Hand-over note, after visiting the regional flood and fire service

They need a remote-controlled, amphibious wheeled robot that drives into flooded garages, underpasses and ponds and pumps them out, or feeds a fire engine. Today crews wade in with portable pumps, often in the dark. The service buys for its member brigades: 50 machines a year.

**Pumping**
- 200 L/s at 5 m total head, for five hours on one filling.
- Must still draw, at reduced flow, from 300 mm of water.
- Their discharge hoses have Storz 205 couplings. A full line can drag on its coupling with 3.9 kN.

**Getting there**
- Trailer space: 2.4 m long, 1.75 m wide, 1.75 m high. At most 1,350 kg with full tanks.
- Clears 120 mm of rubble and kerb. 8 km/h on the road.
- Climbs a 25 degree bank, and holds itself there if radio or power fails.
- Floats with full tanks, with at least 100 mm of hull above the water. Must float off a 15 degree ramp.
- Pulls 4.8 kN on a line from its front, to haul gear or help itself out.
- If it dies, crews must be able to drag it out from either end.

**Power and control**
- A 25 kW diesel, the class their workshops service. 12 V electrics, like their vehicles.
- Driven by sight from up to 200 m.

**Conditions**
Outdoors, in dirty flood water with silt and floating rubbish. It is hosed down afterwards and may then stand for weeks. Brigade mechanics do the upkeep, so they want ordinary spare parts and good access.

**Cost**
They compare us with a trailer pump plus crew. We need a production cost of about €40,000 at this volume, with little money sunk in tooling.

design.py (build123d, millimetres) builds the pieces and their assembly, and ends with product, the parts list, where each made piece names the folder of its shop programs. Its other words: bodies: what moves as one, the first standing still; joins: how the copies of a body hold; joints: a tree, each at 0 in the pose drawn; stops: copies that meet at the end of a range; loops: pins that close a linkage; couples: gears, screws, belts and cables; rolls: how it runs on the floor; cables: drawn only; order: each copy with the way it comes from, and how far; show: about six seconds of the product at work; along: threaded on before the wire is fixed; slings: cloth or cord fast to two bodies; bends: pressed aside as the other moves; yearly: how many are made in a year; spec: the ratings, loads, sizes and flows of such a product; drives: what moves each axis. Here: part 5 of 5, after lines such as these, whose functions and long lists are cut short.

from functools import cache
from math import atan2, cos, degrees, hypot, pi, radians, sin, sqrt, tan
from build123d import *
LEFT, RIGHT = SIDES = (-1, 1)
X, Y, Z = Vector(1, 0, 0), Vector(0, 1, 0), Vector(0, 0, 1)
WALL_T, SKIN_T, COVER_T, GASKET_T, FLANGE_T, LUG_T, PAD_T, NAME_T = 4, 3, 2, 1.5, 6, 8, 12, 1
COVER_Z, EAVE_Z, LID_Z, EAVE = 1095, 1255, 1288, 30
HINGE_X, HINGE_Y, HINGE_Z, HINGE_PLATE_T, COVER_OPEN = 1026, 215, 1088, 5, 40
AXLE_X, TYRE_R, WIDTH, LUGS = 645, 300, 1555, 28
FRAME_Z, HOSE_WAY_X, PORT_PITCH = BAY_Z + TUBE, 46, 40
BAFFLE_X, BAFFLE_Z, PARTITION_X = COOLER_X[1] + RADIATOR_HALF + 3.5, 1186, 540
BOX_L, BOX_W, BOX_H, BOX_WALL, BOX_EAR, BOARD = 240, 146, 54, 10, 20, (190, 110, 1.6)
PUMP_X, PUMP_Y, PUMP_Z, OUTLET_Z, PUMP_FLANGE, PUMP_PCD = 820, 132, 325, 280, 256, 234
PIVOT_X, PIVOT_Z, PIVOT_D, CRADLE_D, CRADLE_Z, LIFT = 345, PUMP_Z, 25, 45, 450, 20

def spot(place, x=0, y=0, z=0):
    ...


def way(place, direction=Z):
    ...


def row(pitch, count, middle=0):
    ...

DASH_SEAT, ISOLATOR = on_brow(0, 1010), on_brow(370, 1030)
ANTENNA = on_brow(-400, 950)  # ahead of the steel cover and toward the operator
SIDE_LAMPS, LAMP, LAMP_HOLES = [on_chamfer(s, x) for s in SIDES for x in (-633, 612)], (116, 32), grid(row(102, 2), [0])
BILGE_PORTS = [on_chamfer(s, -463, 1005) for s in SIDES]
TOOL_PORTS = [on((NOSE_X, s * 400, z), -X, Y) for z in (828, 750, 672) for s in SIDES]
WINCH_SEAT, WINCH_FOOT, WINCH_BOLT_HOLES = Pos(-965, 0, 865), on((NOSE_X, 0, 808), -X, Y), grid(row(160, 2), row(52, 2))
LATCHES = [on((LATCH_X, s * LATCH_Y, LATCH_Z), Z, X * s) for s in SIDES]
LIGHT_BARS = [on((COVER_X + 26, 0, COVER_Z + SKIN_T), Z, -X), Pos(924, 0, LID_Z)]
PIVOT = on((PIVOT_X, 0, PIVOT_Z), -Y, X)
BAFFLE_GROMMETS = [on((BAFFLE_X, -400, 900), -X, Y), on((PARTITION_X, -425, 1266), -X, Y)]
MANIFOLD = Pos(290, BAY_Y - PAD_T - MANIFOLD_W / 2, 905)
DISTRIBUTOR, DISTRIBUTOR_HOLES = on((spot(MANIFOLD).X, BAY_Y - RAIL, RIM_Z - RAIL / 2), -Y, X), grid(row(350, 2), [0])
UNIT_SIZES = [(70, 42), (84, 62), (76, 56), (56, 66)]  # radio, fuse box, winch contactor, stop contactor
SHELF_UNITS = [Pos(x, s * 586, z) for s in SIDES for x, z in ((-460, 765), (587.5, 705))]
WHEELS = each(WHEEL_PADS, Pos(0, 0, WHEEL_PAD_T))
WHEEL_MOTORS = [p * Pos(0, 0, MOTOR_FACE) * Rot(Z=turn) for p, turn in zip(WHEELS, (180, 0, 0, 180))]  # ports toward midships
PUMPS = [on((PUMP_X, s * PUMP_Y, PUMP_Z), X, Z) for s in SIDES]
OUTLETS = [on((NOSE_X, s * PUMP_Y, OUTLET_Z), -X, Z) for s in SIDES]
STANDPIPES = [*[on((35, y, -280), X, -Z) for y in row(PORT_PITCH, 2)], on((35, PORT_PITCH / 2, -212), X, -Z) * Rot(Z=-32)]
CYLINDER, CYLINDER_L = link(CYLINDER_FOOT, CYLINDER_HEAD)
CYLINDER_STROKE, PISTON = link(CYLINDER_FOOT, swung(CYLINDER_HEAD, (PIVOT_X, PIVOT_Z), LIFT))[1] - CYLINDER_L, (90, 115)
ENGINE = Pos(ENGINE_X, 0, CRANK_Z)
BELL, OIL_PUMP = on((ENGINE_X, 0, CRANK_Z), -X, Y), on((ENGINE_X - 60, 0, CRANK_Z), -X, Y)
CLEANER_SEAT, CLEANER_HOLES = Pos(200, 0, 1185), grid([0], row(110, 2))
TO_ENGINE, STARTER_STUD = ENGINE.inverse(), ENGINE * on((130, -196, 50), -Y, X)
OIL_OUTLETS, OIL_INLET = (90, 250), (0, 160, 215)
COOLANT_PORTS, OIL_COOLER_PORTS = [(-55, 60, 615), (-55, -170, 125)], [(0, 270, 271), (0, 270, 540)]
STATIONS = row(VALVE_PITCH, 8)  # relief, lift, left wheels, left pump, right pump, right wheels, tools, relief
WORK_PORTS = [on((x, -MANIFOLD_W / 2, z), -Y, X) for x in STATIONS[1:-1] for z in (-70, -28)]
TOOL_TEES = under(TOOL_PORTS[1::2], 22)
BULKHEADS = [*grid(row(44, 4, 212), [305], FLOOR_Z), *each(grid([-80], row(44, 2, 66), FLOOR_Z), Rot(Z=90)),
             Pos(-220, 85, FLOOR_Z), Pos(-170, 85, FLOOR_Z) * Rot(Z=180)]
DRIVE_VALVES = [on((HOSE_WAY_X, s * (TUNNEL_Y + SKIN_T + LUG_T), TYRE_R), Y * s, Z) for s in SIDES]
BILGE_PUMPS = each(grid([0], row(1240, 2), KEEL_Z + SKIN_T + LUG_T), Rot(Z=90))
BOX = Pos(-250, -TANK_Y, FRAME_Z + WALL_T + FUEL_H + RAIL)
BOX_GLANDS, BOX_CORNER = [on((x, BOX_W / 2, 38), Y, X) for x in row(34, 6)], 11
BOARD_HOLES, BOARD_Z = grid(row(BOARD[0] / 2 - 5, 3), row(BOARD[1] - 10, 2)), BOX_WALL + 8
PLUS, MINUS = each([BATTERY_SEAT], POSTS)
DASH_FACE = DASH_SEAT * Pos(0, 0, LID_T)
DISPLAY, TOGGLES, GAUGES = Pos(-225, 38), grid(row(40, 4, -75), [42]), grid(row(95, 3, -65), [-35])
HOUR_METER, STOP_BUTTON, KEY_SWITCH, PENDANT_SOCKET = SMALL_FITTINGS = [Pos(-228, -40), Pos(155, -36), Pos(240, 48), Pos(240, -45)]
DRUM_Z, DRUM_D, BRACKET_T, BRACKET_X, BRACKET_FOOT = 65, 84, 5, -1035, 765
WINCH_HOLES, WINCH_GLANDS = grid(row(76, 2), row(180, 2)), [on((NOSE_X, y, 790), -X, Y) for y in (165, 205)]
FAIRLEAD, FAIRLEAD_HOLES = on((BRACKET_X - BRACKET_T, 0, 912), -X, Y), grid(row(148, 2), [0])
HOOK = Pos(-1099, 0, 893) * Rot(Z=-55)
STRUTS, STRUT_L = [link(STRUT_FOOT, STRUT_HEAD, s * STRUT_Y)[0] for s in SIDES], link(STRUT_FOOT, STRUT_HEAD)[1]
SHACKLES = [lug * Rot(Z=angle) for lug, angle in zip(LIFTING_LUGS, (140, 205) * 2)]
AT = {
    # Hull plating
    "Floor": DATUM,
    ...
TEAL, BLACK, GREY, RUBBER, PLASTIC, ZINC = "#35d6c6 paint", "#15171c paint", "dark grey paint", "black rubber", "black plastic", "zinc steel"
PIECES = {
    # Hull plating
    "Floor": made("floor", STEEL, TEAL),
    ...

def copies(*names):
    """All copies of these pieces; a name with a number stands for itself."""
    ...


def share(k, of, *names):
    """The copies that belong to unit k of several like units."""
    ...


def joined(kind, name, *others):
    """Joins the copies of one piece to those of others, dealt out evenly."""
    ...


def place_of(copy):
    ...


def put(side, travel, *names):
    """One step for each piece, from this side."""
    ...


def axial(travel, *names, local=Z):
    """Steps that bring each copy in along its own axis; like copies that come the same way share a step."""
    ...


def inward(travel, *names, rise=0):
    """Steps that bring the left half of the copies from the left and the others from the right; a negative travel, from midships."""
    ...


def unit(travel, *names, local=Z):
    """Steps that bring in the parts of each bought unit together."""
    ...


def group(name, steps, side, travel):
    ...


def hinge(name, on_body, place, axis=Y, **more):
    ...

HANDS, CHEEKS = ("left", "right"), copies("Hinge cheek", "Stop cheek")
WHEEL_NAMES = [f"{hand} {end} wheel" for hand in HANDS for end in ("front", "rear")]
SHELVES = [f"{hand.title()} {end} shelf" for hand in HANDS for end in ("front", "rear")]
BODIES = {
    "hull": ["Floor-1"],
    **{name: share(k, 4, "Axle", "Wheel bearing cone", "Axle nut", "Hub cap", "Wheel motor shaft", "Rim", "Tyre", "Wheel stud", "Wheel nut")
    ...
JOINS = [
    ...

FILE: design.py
    *joined("weld", "Tunnel wall", "Keel", "Keel backing", "Outlet plate", "Outlet beam", "Hose saddle", "Motor well", "Pivot post"),
    *joined("weld", "Motor well", "Well end"), *joined("weld", "Outlet plate", "Outlet beam"), *joined("weld", "Pivot post", "Pivot pad"),
    *[[wall, boss, "weld"] for wall, boss in zip(copies("Tunnel wall", "Fuel tank side", *["Oil tank shell"] * 2), copies("Drain boss"))],
    *joined("weld", "Bow", "Scoop", "Left scoop side", "Right scoop side", "Keel", "Winch doubler", "Dash flange"),
    *joined("weld", "Scoop", "Left scoop side", "Right scoop side"),
    *joined("weld", "Stern", "Quarter", "Keel", "Hinge doubler-1"),
    *[j for k, hand in enumerate(("Left", "Right"), 1) for j in (
        *joined("weld", f"{hand} side body", f"Side wall-{k}", f"Quarter-{k}", f"Panel flange-{k}", "Bow", f"{hand} cheek",
                f"{hand} front arch", f"{hand} rear arch", *share(k - 1, 2, "Lifting lug", "Pod half", "Deck flange", "Deck backing")),
        *joined("weld", f"{hand} front arch", f"Side wall-{k}", f"Pod half-{2 * k - 1}", "Bow", f"{hand} cheek"),
        *joined("weld", f"{hand} rear arch", f"Side wall-{k}", f"Pod half-{2 * k}", f"Quarter-{k}"),
        *joined("weld", f"{hand} cheek", "Bow"), *joined("weld", f"{hand} rim rail", f"Side wall-{k}"),
        *joined("weld", f"Keel-{k}", f"Tow lug-{k}", f"Tow lug-{k + 2}"), *joined("weld", "Outlet plate", f"Tow lug-{k + 4}"),
        *joined("weld", f"Tunnel wall-{k}", f"Mount pad-{k}"), *joined("weld", f"Pod half-{2 * k}", f"Pod half-{2 * k - 1}", f"Mount pad-{k + 2}"),
        *joined("weld", f"Side wall-{k}", "Cross member", "Tank bearer", "Cooler bearer"),
        *joined("weld", f"Cross member-{k}", "Engine bearer", "Battery tray"))],
    *joined("weld", "Manifold pad", "Side wall-2"), *joined("weld", "Winch bracket", "Winch gusset"),
    *[[f"Hinge plate-{k // 2 + 1}", cheek, "weld"] for k, cheek in enumerate(CHEEKS)],
    *joined("weld", "Pump casing", "Pump flange", "Guide vane"), *joined("weld", "Bearing housing", "Guide vane"),
    *joined("weld", "Strainer drum", "Strainer flange", "Strainer face"), *joined("weld", "Cradle arm", "Pivot boss"),
    *joined("weld", "Cradle tube", "Cradle arm", "Cradle lever"), *joined("weld", "Pump plate", "Cradle arm", "Cradle lever"),
    *joined("weld", "Fuel tank shell", "Tank base-1", "Fuel tank end", "Box rail", *copies("Tank neck")[:2]),
    *joined("weld", "Oil tank shell", "Tank base-2", "Oil tank end", "Tank flange", *copies("Tank neck")[2:]),
    *[j for k, name in enumerate(("Fuel tank", "Oil tank"), 1) for j in (
        *joined("weld", f"Tank base-{k}", f"Tank baffle-{k}", f"{name} end", f"{name} side"),
        *joined("weld", f"{name} side", f"{name} shell", f"{name} end"))],
    *joined("weld", "Front band", "Rear band", "Front lid", "Cover bar", "Lamp shelf", "Handle", "Handle backing"),
    *joined("weld", "Rear band", "Rear lid", "Hinge doubler-2", "Cover baffle"), *joined("weld", "Rear lid", "Front lid", "Cover baffle"),
    *joined("weld", "Cover rail", "Front lid", "Rear lid", "Strut lug"), *joined("weld", "Roof housing", "Vent rail", "Roof baffle"),
    *joined("weld", "Guard end", "Guard", "Vent plate"), *joined("weld", "Guard", "Vent plate"),
    *joined("stake", "Tank bearer", "Tank rivet nut"), *joined("stake", "Cooler bearer", "Cooler rivet nut"),
    *joined("stake", "Engine bearer", "Mount rivet nut"), *joined("stake", "Battery tray", "Tray rivet nut"),
    *joined("stake", "Left rim rail", "Rail rivet nut-1"), *joined("stake", "Box rail", "Box rivet nut"),
    *joined("stake", "Right rim rail", "Rail rivet nut-2", "Distributor rivet nut"),
    *[j for k, hand in enumerate(HANDS) for j in joined("stake", f"{hand.title()} side body", *share(k, 2, "Deck rivet nut"))],
    *[j for k, name in enumerate(SHELVES) for j in joined("stake", name, *share(k, 4, "Shelf rivet nut", "Unit rivet nut"))],
    *joined("press", "Wheel seat", "Wheel bearing cup", "Axle seal"), *joined("press", "Axle", "Hub cap"),
    *joined("press", "Pivot boss", "Pivot bush"), *joined("press", "Bearing housing", "Seal seat"), *joined("press", "Hose coupling", "Coupling seal"),
    # The seal's bellows, the grommets and the hoses are pushed on by hand and grip by their stretch; bands then hold the hoses
    *joined("press", "Pump shaft", "Seal head"), *joined("press", "Pump casing", "Standpipe grommet"),
    *joined("press", "Delivery hose", "Outlet", "Pump casing"),
    *joined("clamp", "Delivery hose", "Hose clamp"), *joined("clamp", "Battery", "Battery fuse"),
    *joined("glue", "Light bar", "Light bar lens"), *joined("glue", "Battery strap", "Battery pad"), *joined("glue", "Air baffle", "Radiator seal"),
    *joined("glue", "Panel flange", "Panel gasket"),
]

LATCH_OPEN, ROPE_OUT = 60, 600
JOINTS = [
    *[hinge(name, "hull", place, -Y) for name, place in zip(WHEEL_NAMES, AT["Tyre"])],
    hinge("pump lift", "hull", PIVOT, range=[0, LIFT]),
    hinge("lift cylinder", "hull", CYLINDER),
    {"name": "lift rod", "type": "slide", "on": "lift cylinder", "moves": "lift rod", "at": spot(CYLINDER, z=PISTON[1]), "axis": way(CYLINDER)},
    *[hinge(f"{hand} impeller", "pump lift", place, X) for hand, place in zip(HANDS, AT["Impeller"])],
    hinge("winch", "hull", AT["Winch drum"][0], range=[0, ROPE_OUT * 360 / (pi * DRUM_D)]),
    {"name": "hook", "type": "cord", "on": "hull", "moves": "hook", "at": spot(HOOK, z=10), "axis": -Z},
    hinge("cover", "hull", Pos(HINGE_X, 0, HINGE_Z), range=[0, COVER_OPEN], after={f"{hand} latch": LATCH_OPEN for hand in HANDS},
          holds_by=["Strut rod-1", "Strut tube-1"]),
    # A latch's rubber strap is pulled up off its keeper before it swings
    *[j for k, (hand, s) in enumerate(zip(HANDS, SIDES)) for j in (
        hinge(f"{hand} latch", "hull", LATCHES[k], X * -s, range=[0, LATCH_OPEN], holds_by=[f"Latch strap-{k + 1}", f"Latch keeper-{k + 1}"]),
        hinge(f"{hand} strut", "hull", STRUTS[k]),
        {"name": f"{hand} strut tube", "type": "slide", "on": f"{hand} strut", "moves": f"{hand} strut tube",
         "at": spot(STRUTS[k], z=STRUT_L / 2), "axis": way(STRUTS[k])})],
    *[hinge(f"shackle {k + 1}", "hull", place, way(place), slack=True) for k, place in enumerate(SHACKLES)],
]


def wheel_unit(k):
    """Built on the bench, then bolted into the keel from outside."""
    n, out = k + 1, way(WHEELS[k])
    bearing = lambda j, side: {"put": [f"Wheel bearing cup-{j}", f"Wheel bearing cone-{j}"], "from": side, "travel": 80}
    return group(f"wheel unit {n}", [
        {"put": [f"Wheel seat-{n}"]}, bearing(2 * n, out), *put(out, 160, f"Axle seal-{n}", f"Axle-{n}", f"Hub cap-{n}"), bearing(2 * n - 1, -out),
        *put(-out, 60, f"Axle nut-{n}", f"Seat O-ring-{n}"), {"put": [f"Wheel motor-{n}", f"Wheel motor shaft-{n}"], "from": -out, "travel": 80},
        *axial(160, *share(k, 4, "Wheel motor screw", "Wheel stud"))], out, 450)


def water_pump(k):
    n, mine = k + 1, lambda *names: share(k, 2, *names)
    hub = [{"put": mine("Bearing housing")}, *axial(60, *mine("Guide vane"), local=X)]
    rotor = [{"put": mine("Pump shaft")}, *[{"put": pair, "from": -X, "travel": 70} for pair in zip(mine("Pump bearing outer"), mine("Pump bearing inner"))],
             *put(-X, 40, *mine("Pump shaft nut"))]
    return group(f"water pump {n}", [
        {"put": mine("Pump casing")}, *group(f"pump hub {n}", hub, X, 200), *put(X, 30, *mine("Pump flange")),
        *group(f"pump rotor {n}", rotor, -X, 430),
        # The seal goes on before the motor, while an anvil through the casing can back the shaft's slotted end
        *put(X, 120, *mine("Seal seat", "Seal head")), *put(-X, 280, *mine("Bearing spacer")),
        *group(f"pump motor {n}", [{"put": mine("Pump motor", "Pump motor shaft")}, *put(X, 40, *mine("Motor O-ring"))], -X, 260),
        *axial(250, *mine("Pump motor screw")),
        {"put": mine("Impeller key"), "path": [Z * 25, X * 90]}, *put(X, 90, *mine("Impeller", "Impeller washer", "Impeller nut"))], X, 430)


def tank(k, name, sheets, necks, fittings):
    return group(name.lower(), [{"put": [f"Tank base-{k}"]}, *put(Z, 480, f"Tank baffle-{k}"), *sheets,
                                *axial(60, f"{name} end", *necks), *fittings], Z, 700)


def shelf_steps(k):
    """Gets its rivet nuts on the bench, and goes in through the side wall."""
    name, inboard = SHELVES[k], Y * -SIDES[k // 2]
    return [{"group": name.lower(), "steps": [{"put": copies(name)}, *axial(30, *share(k, 4, "Shelf rivet nut", "Unit rivet nut"))]},
            {"put": ["@" + name.lower()], "path": [Z * 60, X * 25, inboard * 300] if k % 2 else [inboard * 420, X * 150]}]


def hinge_leaf(k):
    return group(f"hinge leaf {k + 1}", [{"put": share(k, 4, "Hinge plate")}, {"put": CHEEKS[2 * k:2 * k + 2], "from": X, "travel": 30}], X, 60) \
        + axial(70, *share(k, 4, "Hinge screw"))


ORDER = [
    # The hull is welded, trued and painted
    {"put": ["Floor-1"]}, *put(Z, 200, "Cross member", "Tank bearer", "Cooler bearer", "Engine bearer", "Battery tray",
                               "Left scoop side", "Right scoop side", "Scoop"),
    *put(-Z, 100, "Cylinder lug", "Tunnel wall", "Pivot post", "Pivot pad", "Hose saddle"), *put(-X, 120, "Outlet beam"),
    *inward(-80, "Motor well", "Well end"), *axial(160, "Mount pad-1", "Mount pad-2", "Drain boss-1", "Drain boss-2"),
    *[step for k, s in enumerate(SIDES) for step in (
        *group(f"side wall {k + 1}", [{"put": share(k, 2, "Side wall")}, *put(Y * -s, 40, *share(k, 2, "Wheel doubler", "Plug boss")),
                                      *put(Y * s, 40, *share(k, 2, "Wheel pad"))], Y * s, 200),
        *group(f"keel {k + 1}", [{"put": share(k, 2, "Keel")}, *put(Z, 360, *share(k, 2, "Keel flange")),
                                 *put(Z, 100, *share(k, 2, "Keel backing"))], -Z, 360))],
    *put(Z, 400, "Manifold pad", "Strut boss", "Left rim rail", "Right rim rail"), *put(X, 150, "Air baffle"),
    *group("bow", [{"put": ["Bow-1"]}, *put(X, 250, "Winch doubler", "Dash flange")], -X, 300),
    *group("stern", [{"put": ["Stern-1"]}, *put(-X, 120, "Hinge doubler-1")], X, 100),
    *put(-X, 60, "Outlet plate"), *axial(60, "Tow lug", local=Y),
    *[step for k, (hand, s) in enumerate(zip(("Left", "Right"), SIDES), 1) for step in (
        *put(Y * s, 300, *share(k - 1, 2, "Pod half"), f"{hand} front arch", f"{hand} rear arch", f"Mount pad-{k + 2}"),
        *group(f"side body {k}", [{"put": copies(f"{hand} side body")},
                                  *put(Y * -s, 300, *share(k - 1, 2, "Panel flange", "Deck flange", "Deck backing"))], Y * s, 300),
        *put(Y * s, 300, f"{hand} cheek"), *put(X, 300, f"Quarter-{k}"))],
    *put(Z, 60, "Lifting lug"),
    *axial(40, "Tank rivet nut", "Cooler rivet nut", "Mount rivet nut", "Rail rivet nut", "Distributor rivet nut", "Tray rivet nut", "Deck rivet nut"),
    # Running gear and what lies low in the hull
    *[step for k in range(4) for step in wheel_unit(k)], *axial(60, "Seat screw"),
    *axial(450, "Drive valve", "Drive valve screw"),
    *[{"put": share(k, 2, name), "path": [Z * 120, Y * s * 250]} for k, s in enumerate(SIDES) for name in ("Bilge pump", "Bilge pump screw")],
    *put(-Z, 360, "Bulkhead elbow"), *axial(260, "Tool socket", "Tool nipple", "Coupler nut", "Tool tee", *copies("Gland")[6:], "Antenna",
                                            "Bulkhead nut", "Isolator", "Gauge nut-5", "Bilge port"),
    *[{"put": [f"Bilge port nut-{k + 1}"], "path": [way(BILGE_PORTS[k]) * -60, Y * -s * 70]} for k, s in enumerate(SIDES)],
    # Outlets, hoses and the cradle with both pumps
    *axial(100, "Outlet", "Outlet screw"), *unit(60, "Hose coupling", "Coupling seal"), *axial(40, "Drain plug-1", "Drain plug-2"),
    {"put": ["Lift cylinder-1", "Lift rod-1"], "from": X, "travel": 900}, *axial(60, "Cylinder pin-1"), *axial(30, "Cylinder pin clip-1", local=-X),
    *group("cradle", [
        {"put": ["Cradle tube-1"]}, *inward(350, "Cradle lever", "Cradle arm"), *put(X, 60, "Pump plate"),
        *inward(90, "Pivot boss", "Pivot bush", "Pivot shaft", "Pivot block"), *axial(40, "Pivot set screw"), *water_pump(0), *water_pump(1),
        *[step for k in range(2) for step in group(f"strainer {k + 1}", [
            {"put": share(k, 2, "Strainer flange")}, *put(X, 60, *share(k, 2, "Strainer drum", "Strainer face"))], X, 160)],
        *axial(150, "Pump screw", "Standpipe grommet", "Standpipe")], -Z, 400),
    *axial(120, "Pivot screw"), *axial(50, "Cylinder pin-2"), *axial(30, "Cylinder pin clip-2", local=-X),
    # Each hose is drawn through the tunnel folded, and pulled over its two tails
    {"put": copies("Delivery hose"), "in_place": "threaded"}, {"put": copies("Hose clamp"), "in_place": "opened"},
    # Side bodies and valves
    *[step for k in range(4) for step in shelf_steps(k)], {"put": ["Earth bar-1"], "path": [Z * 120, X * 150, -Y * 350]}, *axial(60, "Arch screw"),
    *axial(400, "Radio receiver", "Fuse box", "Winch contactor", "Stop contactor", "Unit screw"),
    *group("valve bank", [{"put": ["Manifold-1"]}, *axial(120, "Directional valve", "Relief valve", "Port adapter", "Tool valve", "Main adapter",
                                                          "Port plug")], -Y, 200),
    *axial(250, "Manifold screw", "Distributor", "Distributor screw"),
    # Tanks, engine, coolers and battery
    *tank(1, "Fuel tank", [*group("fuel tank side", [{"put": ["Fuel tank side-1"]}, *axial(30, "Drain boss-3")], Z, 480), *put(Z, 480, "Fuel tank shell")],
          copies("Tank neck")[:2], axial(60, "Box rail", "Drain plug-3")),
    *tank(2, "Oil tank", [*put(Z, 480, "Oil tank side"), *group("oil tank shell", [
        {"put": ["Oil tank shell-1"]}, *axial(30, "Drain boss-4", "Drain boss-5"), *put(-Z, 30, "Tank flange")], Z, 480)], copies("Tank neck")[2:],
        axial(260, "Drain plug-4", "Sight glass", "Suction elbow", "Drain header", "Tank gasket", "Tank lid", "Tank lid screw")),
    *axial(600, "Tank screw"), *axial(40, "Box rivet nut"), *axial(420, "Fuel sender", "Return filter", "Filler cap", "Engine mount"),
    *group("power pack", [{"put": ["Engine-1"]}, *axial(80, "Flywheel coupling", "Coupling screw", "Bell housing", "Bell screw", "Oil pump"),
                          *axial(360, "Oil pump screw"), *axial(40, "Branch fuse", "Terminal nut")], Z, 600),
    *axial(40, "Engine nut", "Radiator seal", "Baffle grommet-1"), {"put": ["Oil cooler-1"], "path": [X * 35, Z * 600]},
    {**axial(700, "Radiator")[0], "aside": {"Oil cooler-1": X * -22}}, *axial(700, "Cooler screw", "Battery"),
    *group("battery clamp", [{"put": ["Battery strap-1"]}, *put(-Z, 220, "Battery pad")], Z, 600), *axial(600, "Strap screw", "Battery fuse"),
    *axial(60, "Air cleaner", "Air cleaner screw", "Silencer"), *put(Y, 100, "Heat shield"), *axial(60, "Silencer screw", "Buffer"),
    # Controls, lamps and winch
    *group("controller", [{"put": ["Control box-1"]}, *axial(70, "Board spacer", "Controller board", "Board screw", *copies("Gland")[:6],
                                                              "Box gasket", "Box lid", "Box lid screw")], Z, 300),
    *axial(200, "Box screw"), *axial(60, "Dash gasket"),

    *group("instruments", [{"put": ["Dash-1"]}, *axial(60, "Display", "Gauge", "Toggle switch", "Hour meter", "Stop button", "Key switch",
                                                        "Pendant socket", *copies("Gauge nut")[:4], "Toggle nut", "Switch nut")], way(DASH_SEAT), 80),
    *axial(40, "Lamp gasket"), *unit(40, "Side lamp", "Side lamp lens"), *axial(40, "Lamp screw", "Name plate", "Name plate screw"),
    *group("winch", [{"put": ["Winch bracket-1"]}, *put(-Z, 120, "Winch gusset"), *axial(120, "Fairlead", "Fairlead screw", "Fairlead nut"),
                     *unit(130, "Winch", "Winch drum"), *axial(120, "Winch screw")], -X, 200),
    *axial(200, "Bracket screw"), *put(-X, 60, "Hook"),
    # Panels, hatches and wheels
    *axial(40, "Test plug", "Panel gasket", "Side panel", "Panel screw", "Deck gasket", "Deck hatch", "Keel gasket", "Keel hatch", "Hatch screw"),
    *unit(300, "Rim", "Tyre"), *axial(160, "Wheel nut"), *put(Z, 100, "Shackle"), *axial(60, "Shackle pin"),
    # The cover
    *hinge_leaf(0), *hinge_leaf(1), *[{"put": BODIES[f"{hand} strut"] + BODIES[f"{hand} strut tube"], "from": Z, "travel": 250} for hand in HANDS],
    *axial(60, *share(0, 2, "Strut screw")),
    *group("cover", [
        {"put": ["Rear lid-1"]}, *put(-X, 60, "Front lid"), *put(-Z, 200, "Cover rail", "Strut lug", "Rear band", "Front band", "Hinge doubler-2",
                                                                "Cover bar", "Lamp shelf", "Handle backing", "Cover baffle"),
        *axial(60, "Handle", "Lid grommet", "Baffle grommet-2"),
        *group("roof", [{"put": ["Roof housing-1"]}, *put(Z, 40, "Vent rail"),
                        {**put(-Z, 100, "Roof baffle")[0], "turn": {"at": (PARTITION_X, 0, LID_Z), "axis": Z, "angle": 25}}], Z, 60),
        *axial(220, "Roof screw"), *hinge_leaf(2), *hinge_leaf(3),
        *[{"put": share(k, 2, *names), "path": [Z * 50, X * 80]} for k in range(2) for names in (("Light bar", "Light bar lens"), ["Light bar screw"])],
        *[{"put": [nut], "path": [Z * 20, Y * -place_of(nut).position.Y]} for nut in copies("Roof nut")],
        *axial(50, "Latch keeper", "Keeper screw", "Keeper nut", "Light bar nut")], Z, 500),
    *axial(70, "Hinge pin"), *axial(30, "Hinge pin clip", local=-X),
    *axial(120, *share(1, 2, "Strut screw")),
    *group("vent", [{"put": ["Vent plate-1"]}, *put(Z, 160, "Guard end", "Guard")], Z, 200), *axial(120, "Vent screw"),
    *unit(150, "Latch base", "Latch strap", local=Y), *axial(160, "Latch screw"),
]


# ---------------------------------------------------------------- Hoses and wiring


def run(d, *points, finish=RUBBER, body="hull"):
    """A hose or cable along straight stretches, each corner rounded to over three diameters. A name among the points changes the body."""
    stops = []
    for p in points:
        if isinstance(p, str):
            body = p
        else:
            stops.append((body, Vector(p)))
    ways = [(b[1] - a[1]).normalized() for a, b in zip(stops, stops[1:])]
    through = [[*stops[0], ways[0]]]
    for (body, p), u, v in zip(stops[1:], ways, ways[1:]):
        lead = max(3.2 * d * tan(radians(u.get_angle(v)) / 2), d / 2)
        through += [[body, p - u * lead, u], [body, p + v * lead, v]]
    return {"d": d, "finish": finish, "through": through + [[*stops[-1], ways[-1]]]}


def out_of(place, length, x=0, y=0, z=0, local=Z):
    """A port or terminal, and the end of the straight stretch that leaves it."""
    return [spot(place, x, y, z), spot(place, x, y, z) + way(place, local) * length]


def into(*args, **words):
    return out_of(*args, **words)[::-1]


def work_port(station, upper, length):
    """A port of the manifold, and a corner at this distance from its face; the upper hose passes outside the lower."""
    port, fitted = MANIFOLD * WORK_PORTS[2 * (station - 1) + upper], 58 if (station, upper) == (6, 1) else 26
    return [spot(port, z=fitted), spot(port, z=length)]


def gland(k, length=50):
    """From a socket on the controller board, out through the box's wall."""
    return [spot(BOX, spot(BOX_GLANDS[k]).X, BOARD[1] / 2 - 15, BOARD_Z + 9), *out_of(AT["Gland"][k], length + 55, z=-19)]


def plug(k, x, length=40, z=22):
    """A pin of the plug that a shelf unit turns toward midships."""
    s = SIDES[k // 2]
    return out_of(SHELF_UNITS[k], length, x, -s * (UNIT_SIZES[k][0] / 2 + 8), z, Y * -s)


# Outside diameters of the oil hoses: DN40 suction, DN25 return, DN12 pressure and work lines,
# DN10 to each wheel and the tools and from the oil pump's case, DN4 for the rest
SUCTION, RETURN, WORK, BRANCH, SMALL = 50, 32, 20, 17, 10
# Left and right pump: how far its three hoses bow aside over the cradle, and its drain swings out at the floor. Lowering takes up this slack.
HOSE_BOW, DRAIN_SWING = (0, 30), (187, 120)


def oil_hoses(k):
    """One of each pair of work lines; k is 0 for the lower ports and 1 for the upper."""
    off, lane, keel_y = row(PORT_PITCH, 2)[k], row(26, 2, HOSE_WAY_X)[k], spot(DRIVE_VALVES[1], z=28).Y
    lift, left, *pumps, right, tools = [work_port(1, k, 59 + 12 * k), *[work_port(j, k, 92 + 23 * k) for j in range(2, 7)]]
    below = lambda port, z: (port[1].X, port[1].Y, z)
    return [
        run(WORK, *left, (lane, *tuple(left[1])[1:]), (lane, left[1].Y, 575), (lane, -keel_y, 575), (lane, -keel_y, 470),
            *into(DRIVE_VALVES[0], 40, 52, -off, 28, X)),
        run(WORK, *right, below(right, 740 - 12 * k), (right[1].X, keel_y, 668 - 34 * k), (lane, keel_y, 668 - 34 * k), (lane, keel_y, 470),
            *into(DRIVE_VALVES[1], 40, 52, off, 28, X)),
        *[run(BRANCH, *out_of(valve, 160, off, s * end * 40, 28, Y * s * end), *into(motor, 160, 0, 55, -99 + off, Y))
          for s, valve, motors in zip(SIDES, DRIVE_VALVES, (WHEEL_MOTORS[:2], WHEEL_MOTORS[2:])) for end, motor in zip((-1, 1), motors)],
        *[run(WORK, *port, below(port, 748), *into(BULKHEADS[2 * j + k], 28, z=42)) for j, port in enumerate(pumps)],
        *[run(WORK, *out_of(BULKHEADS[2 * j + k], 285 - y, 0, -30, -14, -Y), (PIVOT_X + 15, y, 487), "pump lift", (PIVOT_X + 70, y, 487),
              *into(port, 30, 24, 0, 107, X))
          for j in range(2) for port in [PUMPS[j] * STANDPIPES[1 - k]] for y in [spot(port).Y - HOSE_BOW[j]]],
        run(SMALL, *lift, below(lift, 705 + 14 * k), (-14, lift[1].Y, 705 + 14 * k), (-14, spot(BULKHEADS[4 + k]).Y, 595 + 30 * k),
            *into(BULKHEADS[4 + k], 53 + 30 * k, z=42)),
        run(SMALL, *out_of(BULKHEADS[4 + k], 30, 0, -30, -14, -Y), (40, 82 + 20 * k, 450), "lift cylinder", *into(CYLINDER, 36 + 20 * k, 0, 46, 99 + off, Y)),
        run(BRANCH, *tools, below(tools, 735 - 20 * k), (tools[1].X, WALL_LANE, 600 - 25 * k), (-660 - 40 * k, WALL_LANE, 600 - 25 * k),
            *into(TOOL_TEES[k], 110 - 35 * k, z=56)),
    ]


def case_drain(k):
    """From a pump motor, between its work lines and under them to the floor, then up to the tank."""
    y, elbow, port = SIDES[k] * PUMP_Y, BULKHEADS[6 + k], PUMPS[k] * STANDPIPES[2]
    lane, to_floor = y - HOSE_BOW[k], into(elbow, DRAIN_SWING[k], 0, -30, -14, -Y)
    return [run(SMALL, *out_of(port, 13, 24, 0, 107, X), (PIVOT_X + 145, y, spot(port, z=107).Z), (PIVOT_X + 70, lane, 490), "hull",
                (PIVOT_X - 20, lane, 488), (PIVOT_X - 50, lane, 458), (0, to_floor[0].Y, 470), *to_floor, body="pump lift"),
            run(SMALL, spot(elbow, z=42), *into(HEADER, 60, 50 * k, -15, 22, -Y))]


WALL_LANE, RED, BLUE = 463, "red plastic", "blue plastic"
FILTER, SENDER, HEADER, OIL_COOLER = [AT[name][0] for name in ("Return filter", "Fuel sender", "Drain header", "Oil cooler")]
HOSES = [
    # Oil: tank, tandem pump, both halves of the manifold, cooler, return filter
    run(SUCTION, *out_of(AT["Suction elbow"][0], 50, 45, 0, 90, X), *into(OIL_PUMP, 50, *OIL_INLET)),
    run(WORK, *out_of(OIL_PUMP, 75, 0, -84, OIL_OUTLETS[0], -Y), (5, 110, 945), *into(AT["Main adapter"][0], 80, z=26)),
    run(WORK, *out_of(OIL_PUMP, 120, 0, -84, OIL_OUTLETS[1], -Y), (10, 70, 994), (110, 335, 960), (570, 335, 960),
        *into(AT["Main adapter"][1], 74, z=26)),
    run(RETURN, spot(AT["Main adapter"][2], z=26), *into(OIL_COOLER, 169, *OIL_COOLER_PORTS[0], Y)),
    run(RETURN, *out_of(OIL_COOLER, 125, *OIL_COOLER_PORTS[1], Y), (450, 345, 1075), (170, 345, 1075), *into(FILTER, 90, 45, 0, 22, X)),
    *oil_hoses(0), *oil_hoses(1), *case_drain(0), *case_drain(1),
    run(BRANCH, *out_of(OIL_PUMP, 70, 20, -70, 320, -Y), *into(HEADER, 60, -50, -15, 22, -Y)),
    # Brake lines, and the tool couplers of the left side
    *[run(SMALL, *out_of(valve, 50, 0, s * end * 20, 48), spot(motor, 0, 64, -38))
      for s, valve, motors in zip(SIDES, DRIVE_VALVES, (WHEEL_MOTORS[:2], WHEEL_MOTORS[2:])) for end, motor in zip((-1, 1), motors)],
    *[run(BRANCH, spot(tee, -30, 0, 27), (spot(tee, z=27).X, -130, spot(tee).Z), (-780, -230, spot(tee).Z), *into(port, -76, z=-34))
      for tee, port in zip(TOOL_TEES, TOOL_PORTS[::2])],
    run(SMALL, *out_of(TOOL_TEES[2], 40, z=56), (-604, 200, 672), *into(FILTER, 449, -45, 0, 22, -X)),
    # Coolant, air, fuel and bilge water
    run(30, spot(AT["Radiator"][0], *COOLANT_PORTS[0]), spot(ENGINE, 530, 60, 369)),
    run(30, *out_of(AT["Radiator"][0], 85, *COOLANT_PORTS[1], -X), *into(ENGINE, -136, 365, -170, 15)),
    run(40, *out_of(CLEANER_SEAT, 135, -80, -170, 76, -Y), *into(ENGINE, 135, 265, -172, 292, -Y)),
    *[run(10, *out_of(SENDER, 265 - x, x, 29, 12, Y), (-300, 104, 760 + x), (-10 + x, 104, 760 + x), (15 + x, 215 - x, 760 + x),
          (200, 215 - x, 930 + x), *into(ENGINE, 50, 250, 160, 140 + x, -X)) for x in row(20, 2)],
    *[run(24, *out_of(pump, 85, 0, 55, 28, Y), (-285, s * 620, 700), (-285, s * 620, 945), *into(port, -85, z=-50), finish="white plastic")
      for s, pump, port in zip(SIDES, BILGE_PUMPS, BILGE_PORTS)],
]

INSTRUMENTS = [DASH_FACE * p * Pos(0, 0, -back) for p, back in [
    (HOUR_METER, 35), (DISPLAY, 35), *[(p, 24) for p in TOGGLES], *[(p, 45) for p in GAUGES], (KEY_SWITCH, 40), (PENDANT_SOCKET, 25)]]
CROSSING_X, COVER_LANE = 612, tuple(spot(BAFFLE_GROMMETS[1]))[1:]
# Battery, winch and earth leads are single cores; each other run is one sheath that holds feed and return
LOOMS = [
    # Battery, main fuse, isolator, starter and the hull's earth in 50 mm2; alternator and fuse box in 16 mm2, each behind a branch fuse
    run(13, *out_of(PLUS, 53, -16, local=-X), (80, -WALL_LANE, 760), (-640, -WALL_LANE, 700), (-640, 356, 880),
        *into(ISOLATOR, -90, 14, 0, -40), finish=RED),
    run(13, *out_of(ISOLATOR, -120, 0, 0, -40), (-620, 370, 840), (-620, -WALL_LANE, 860), (190, -WALL_LANE, 860),
        *into(STARTER_STUD, 60, z=14), finish=RED),
    run(13, *out_of(MINUS, 60, 0, 9, local=Y), (465, -200, 780), spot(ENGINE, 410, -125, 0)),
    run(8, *out_of(STARTER_STUD, 35, 52, 0, 24), *into(ENGINE, 60, 400, -205, 170, -X), finish=RED),
    run(8, *out_of(STARTER_STUD, 120, 30, 0, 24), *plug(1, -26, 110)[:0:-1], plug(1, -26)[0], finish=RED),
    run(8, *out_of(MINUS, 90, 9, local=X), (574.5, -380, 734), plug(1, -13)[0]),
    run(13, *out_of(AT["Earth bar"][0], 70, z=PAD_T), (485, 470, 725), (470, 270, 725), *into(ENGINE, 65, 410, 125, 0, Y)),
    # Winch, in 50 mm2 as far as its breaker
    run(13, *out_of(ISOLATOR, -60, -14, 0, -40), (-640, 455, 880), *plug(2, -24, 80)[::-1], finish=RED),
    run(8, *out_of(ENGINE, 120, 150, 125, 0, Y), (100, WALL_LANE, 770), (-300, WALL_LANE, 787), *plug(2, 24, 77)[::-1]),
    *[run(8, *plug(2, x, 87 + x, 16), (-620, 453 - x, 770 - x), (-680, spot(port).Y + 60, 790 - 2 * x), *out_of(port, 145, z=-70),
          (spot(WINCH_SEAT).X, spot(port).Y, 888), finish=colour)
      for x, port, colour in zip((-11, 0), WINCH_GLANDS, (RED, RUBBER))],
    run(6, *out_of(SHELF_UNITS[2], 40, 44, 0, 40, X), (-376, 540, 940), (440, 540, 940), *into(SHELF_UNITS[3], 50, -44, -16, 40, -X)),
    # Controller: dash, radio, senders, valves, engine, supply
    run(8, *gland(0, 30), (-560, -130, 990), (-640, 228, 940), *into(INSTRUMENTS[0], -40, -5)),
    *[run(4, *out_of(a, -22, 3), *into(b, -22, -3, 4), finish=BLUE) for a, b in zip(INSTRUMENTS, INSTRUMENTS[1:])],
    run(6, *gland(1, 25), (-301, -146, 1010), (-400, -450, 1010), *plug(0, 20, 93)[::-1]),
    run(4, *plug(0, -20, 93), (-490, -450, 925), (-700, -450, 915), *into(ANTENNA, -45, z=-14)),
    run(6, *gland(2, 80), (-267, 100, 1085), *into(FILTER, 35, 0, -45, 30, -Y)),
    run(4, *out_of(FILTER, 70, 12, -43, 30, -Y), (-300, 60, 1090), *into(SENDER, 60, z=26)),
    run(11, *gland(3, 90), (-60, 60, 1110), (40, 449, 1110), *into(DISTRIBUTOR, 25, -185, 0, 7, -X)),
    *[run(5, *out_of(DISTRIBUTOR, 40, x, 0, 36), *into(MANIFOLD, 31, x, -28, 84, -Y)) for x in STATIONS[1:-1]],
    run(6, *out_of(DISTRIBUTOR, 30, STATIONS[0], 0, 36), (60, 340, 1020), (-10, 90, 1030), *into(OIL_PUMP, 140, 42, -100, 175, -Y)),
    run(9, *gland(4, 45), (60, -150, 1020), (130, 0, 1020), (130, 150, 1000), *into(ENGINE, 60, 250, 150, 185, -X)),
    run(11, *gland(5, 45), (-60, -126, 966), (-10, -400, 900), (587.5, -400, 800), *plug(1, 0, 60)[::-1]),
    # Key to the ignition relay, start relay to the starter's solenoid, stop contactor to the fuel solenoid
    run(6, *out_of(INSTRUMENTS[-2], -60, 5, 8), (-660, -330, 990), (-640, -477, 1040), (660, -477, 1040), *plug(1, 26, 70, 28)[::-1], finish=RED),
    run(6, *plug(1, 26, 110, 16), (600, -300, 800), *into(ENGINE, 70, 240, -193, 50, -Y), finish=RED),
    run(6, *plug(3, 0, 150), (587.5, 260, 900), *into(ENGINE, 50, 400, 185, 150, Y), finish=RED),
    # Stop circuit, bilge pumps and lamps
    run(6, *out_of(DASH_FACE * STOP_BUTTON, -70, z=-45), (-680, 300, 980), (-680, 477, 1040), (560, 477, 1040), *plug(3, -20, 73)[::-1],
        finish="yellow plastic"),
    run(11, *plug(3, 20, 105), (CROSSING_X, 380, 525), (CROSSING_X, -380, 525), *plug(1, 13, 95)[::-1]),
    run(6, *out_of(SHELF_UNITS[1], 70, -44, 0, 50, -X), (400, -586, 930), (300, -586, 930), (200, -620, 400), *into(BILGE_PUMPS[0], 60, z=110)),
    run(6, *out_of(SHELF_UNITS[3], 70, -44, 0, 50, -X), (400, 586, 930), (300, 586, 930), (200, 620, 400), *into(BILGE_PUMPS[1], 60, z=110)),
    *[c for k, s in enumerate(SIDES) for front, rear in [SIDE_LAMPS[2 * k:2 * k + 2]] for c in (
        run(4, *out_of(SHELF_UNITS[2 * k + 1], 50, 44, 0, 50, X), *into(rear, -50, 2.1)),
        run(4, *out_of(rear, -40, -2.1), (-380, s * 690, 1025), (-540, s * 690, 1025), *into(front, -40)))],
    run(6, *out_of(SHELF_UNITS[1], 30, 44, 25, 50, X), (700, -460, 850), spot(BAFFLE_GROMMETS[0], z=60), spot(BAFFLE_GROMMETS[0], z=-30),
        (930, -300, 1000), (940, -300, 1040), "cover", (940, -130, 1200), *into(LIGHT_BARS[1], -50, 2.5, 0, 6)),
    run(4, *out_of(LIGHT_BARS[1], -30, -3.5, 0, 6), (860, *COVER_LANE), (-700, *COVER_LANE), *into(LIGHT_BARS[0], 40, -22, 120, 26, -X), body="cover"),
]
ROPE = [{"d": 5, "finish": "steel", "through": [["hull", spot(WINCH_SEAT, z=DRUM_Z - DRUM_D / 2), -X], ["hull", spot(FAIRLEAD, 0, -9, 11), -X],
                                                ["hull", spot(HOOK, z=10), -Z]]},
        {"d": 5, "finish": "steel", "through": [["hull", spot(HOOK, z=10), -Z], ["hook", spot(HOOK), -Z]]}]
product = {
    "name": "Amphibious drainage and firefighting wheeled robot",
    "yearly": 50,
    "pieces": PIECES,
    "bodies": BODIES,
    "joins": JOINS,
    "joints": JOINTS,
    "stops": [{"joint": "cover", "at": 0, "between": ["Cover bar-1", "Buffer-1"]},
              {"joint": "cover", "at": COVER_OPEN, "between": ["Stop cheek-1", "Hinge plate-1"]},
              *[{"joint": "pump lift", "at": at, "between": ["Lift rod-1", "Lift cylinder-1"]} for at in (0, LIFT)]],
    "loops": [{"between": ["lift rod", "pump lift"], "at": spot(CYLINDER, z=CYLINDER_L), "axis": Y},
              *[{"between": [f"{hand} strut tube", "cover"], "at": spot(place, z=STRUT_L), "axis": Y} for hand, place in zip(HANDS, STRUTS)]],
    "couples": [{"follows": "hook", "drive": "winch", "ratio": pi * DRUM_D / 360, "drum": "Winch drum-1"}],
    "slings": [[hose, "hull", "pump lift"] for hose in copies("Delivery hose")],
    "bends": list(zip(copies("Latch strap"), copies("Latch keeper"))),  # each rubber strap is stretched over its keeper's lip
    "rolls": {"along": -X, "wheels": [[name, tyre] for name, tyre in zip(WHEEL_NAMES, copies("Tyre"))]},
    # Each pump section is stroked to the flow that its valves use, and cuts off at 260 bar, below the reliefs. Its limiter holds the pump to
    # 22.5 kW, which leaves 2.5 of the engine's 25 for fan and alternator.
    # 90 L/min in four motors of 250 cm3 gives 88 rpm, or 10 km/h. A motor gives 700 N m at 210 bar and 860 at the cut-off.
    # Bow first on 30 degrees with full tanks a rear wheel needs 760 N m; a turn on the spot on dry asphalt asks 600 of each.
    # Springs close the wheels' brakes whenever a side has no drive pressure: 1000 N m each, where parking on that slope asks 760.
    # 28 L/min in a motor of 10 cm3 gives 2700 rpm. At 100 L/s the blades take 30 N m (203 bar) and lift 6.3 m; their lines (4 m/s) lose 12 bar,
    # so both pumps draw 22.3 kW. The fan's 0.65 m3/s carries off 22 kW from the coolant and 5 from the oil at a rise of 37 K.
    # 140 bar on the lift's rod side is 8.4 kN on an arm of 113; the cradle with its pumps full of water asks 300 N m.
    "drives": [*[{"joint": name, "by": share(k, 4, "Wheel motor", "Wheel motor shaft"), "rated": 700, "peak": 860, "speed": 530, "brake": True}
                 for k, name in enumerate(WHEEL_NAMES)],
               *[{"joint": f"{hand} impeller", "by": share(k, 2, "Pump motor", "Pump motor shaft"), "rated": 32, "peak": 38, "speed": 16200}
                 for k, hand in enumerate(HANDS)],
               {"joint": "pump lift", "by": ["Lift cylinder-1", "Lift rod-1"], "rated": 750, "peak": 910, "speed": 10, "brake": True},
               {"joint": "winch", "by": ["Winch-1", "Winch drum-1"], "rated": 202, "peak": 240, "speed": 70, "brake": True}],
    # Supply rails
    #   Battery: 12 V 80 Ah through a 300 A fuse and the isolator, 250 A to the starter and 65 A to the winch; the alternator gives 55 A.
    #     The alternator's lead and the fuse box's feed each have an 80 A fuse on the starter's terminal.
    #     The battery's minus and the hull's earth bar meet on the engine block.
    #   Services: 12 V 50 A from the fuse box, for the starter's solenoid (30 A), bilge pumps (2 x 3 A), lamps (7 A) and fuel solenoid (1 A).
    #   Valves: 12 V 15 A through the stop contactor. Logic: 12 V 2 A, and 5 V 0.1 A from the board's regulator.
    #     Both come from the ignition relay in the fuse box, which the key switches by its own red cable.
    # Loads and inputs
    #   Wheel motors and brakes, pump motors, lift cylinder, tool couplers: oil from the manifold. Its 12 coils (1.5 A) and the oil pump's
    #     two stroke coils hang on Q1 to Q14, by socket J2, gland 4 and the distributor. Unpowered, the pump gives no flow and the brakes close.
    #   Winch motor and brake: the reversing contactor, whose coils hang on relays in the fuse box; two cables through the bow.
    #   Relays for lamps, starter, winch and fuel solenoid (0.15 A each): U3, by J4 and gland 6. Throttle actuator (3 A): Q15, by J3 and gland 5.
    #   Fuel and oil senders: J5, gland 3. Coolant and oil pressure senders: J3, gland 5. Radio: RS-485 on J6, gland 2.
    #   Dash, by J7 and gland 1: display, gauges and pendant on RS-485; the toggles and the key's start contact to U5; the hour meter from U3.
    #   Bilge pumps: their float switches. The stop contactor's case carries the terminals for the right side's lamps and pump.
    #   Stop button: the yellow cable to the stop contactor's coil. One pole feeds valves, throttle and winch coils, the other the fuel solenoid.
    "cables": [*ROPE, *HOSES, *LOOMS],
    "order": ORDER,
    "show": [{"move": {"roll": -900}, "light": True, "seconds": 1.5},
             {"move": {"pump lift": LIFT}, "seconds": 1},
             {"move": {"left impeller": 1440, "right impeller": 1440, "winch": 450}, "seconds": 1.5, "steady": True},
             {"move": {"left latch": LATCH_OPEN, "right latch": LATCH_OPEN}, "seconds": 0.5},
             {"move": {"cover": COVER_OPEN}, "seconds": 1.5}],
    # Afloat with full tanks it draws 840 amidships and lies 6 degrees down by the stern, with 145 of freeboard there.
    "spec": {"size": [2152, WIDTH, 1562], "grams": 1080000, "volts": 12, "use": "vehicle, outdoor, wet",
             "loads": [{"on": "Winch-1", "newtons": 4800, "way": -X}, *[{"on": outlet, "newtons": 3900, "way": -X} for outlet in copies("Outlet")]],
             "flows": [{"of": "water", "bar": 1.2, "in": spot(pump, 60, 0, 60), "out": spot(outlet, z=70), "bore": 20}
                       for pump, outlet in zip(PUMPS, OUTLETS)]},
}
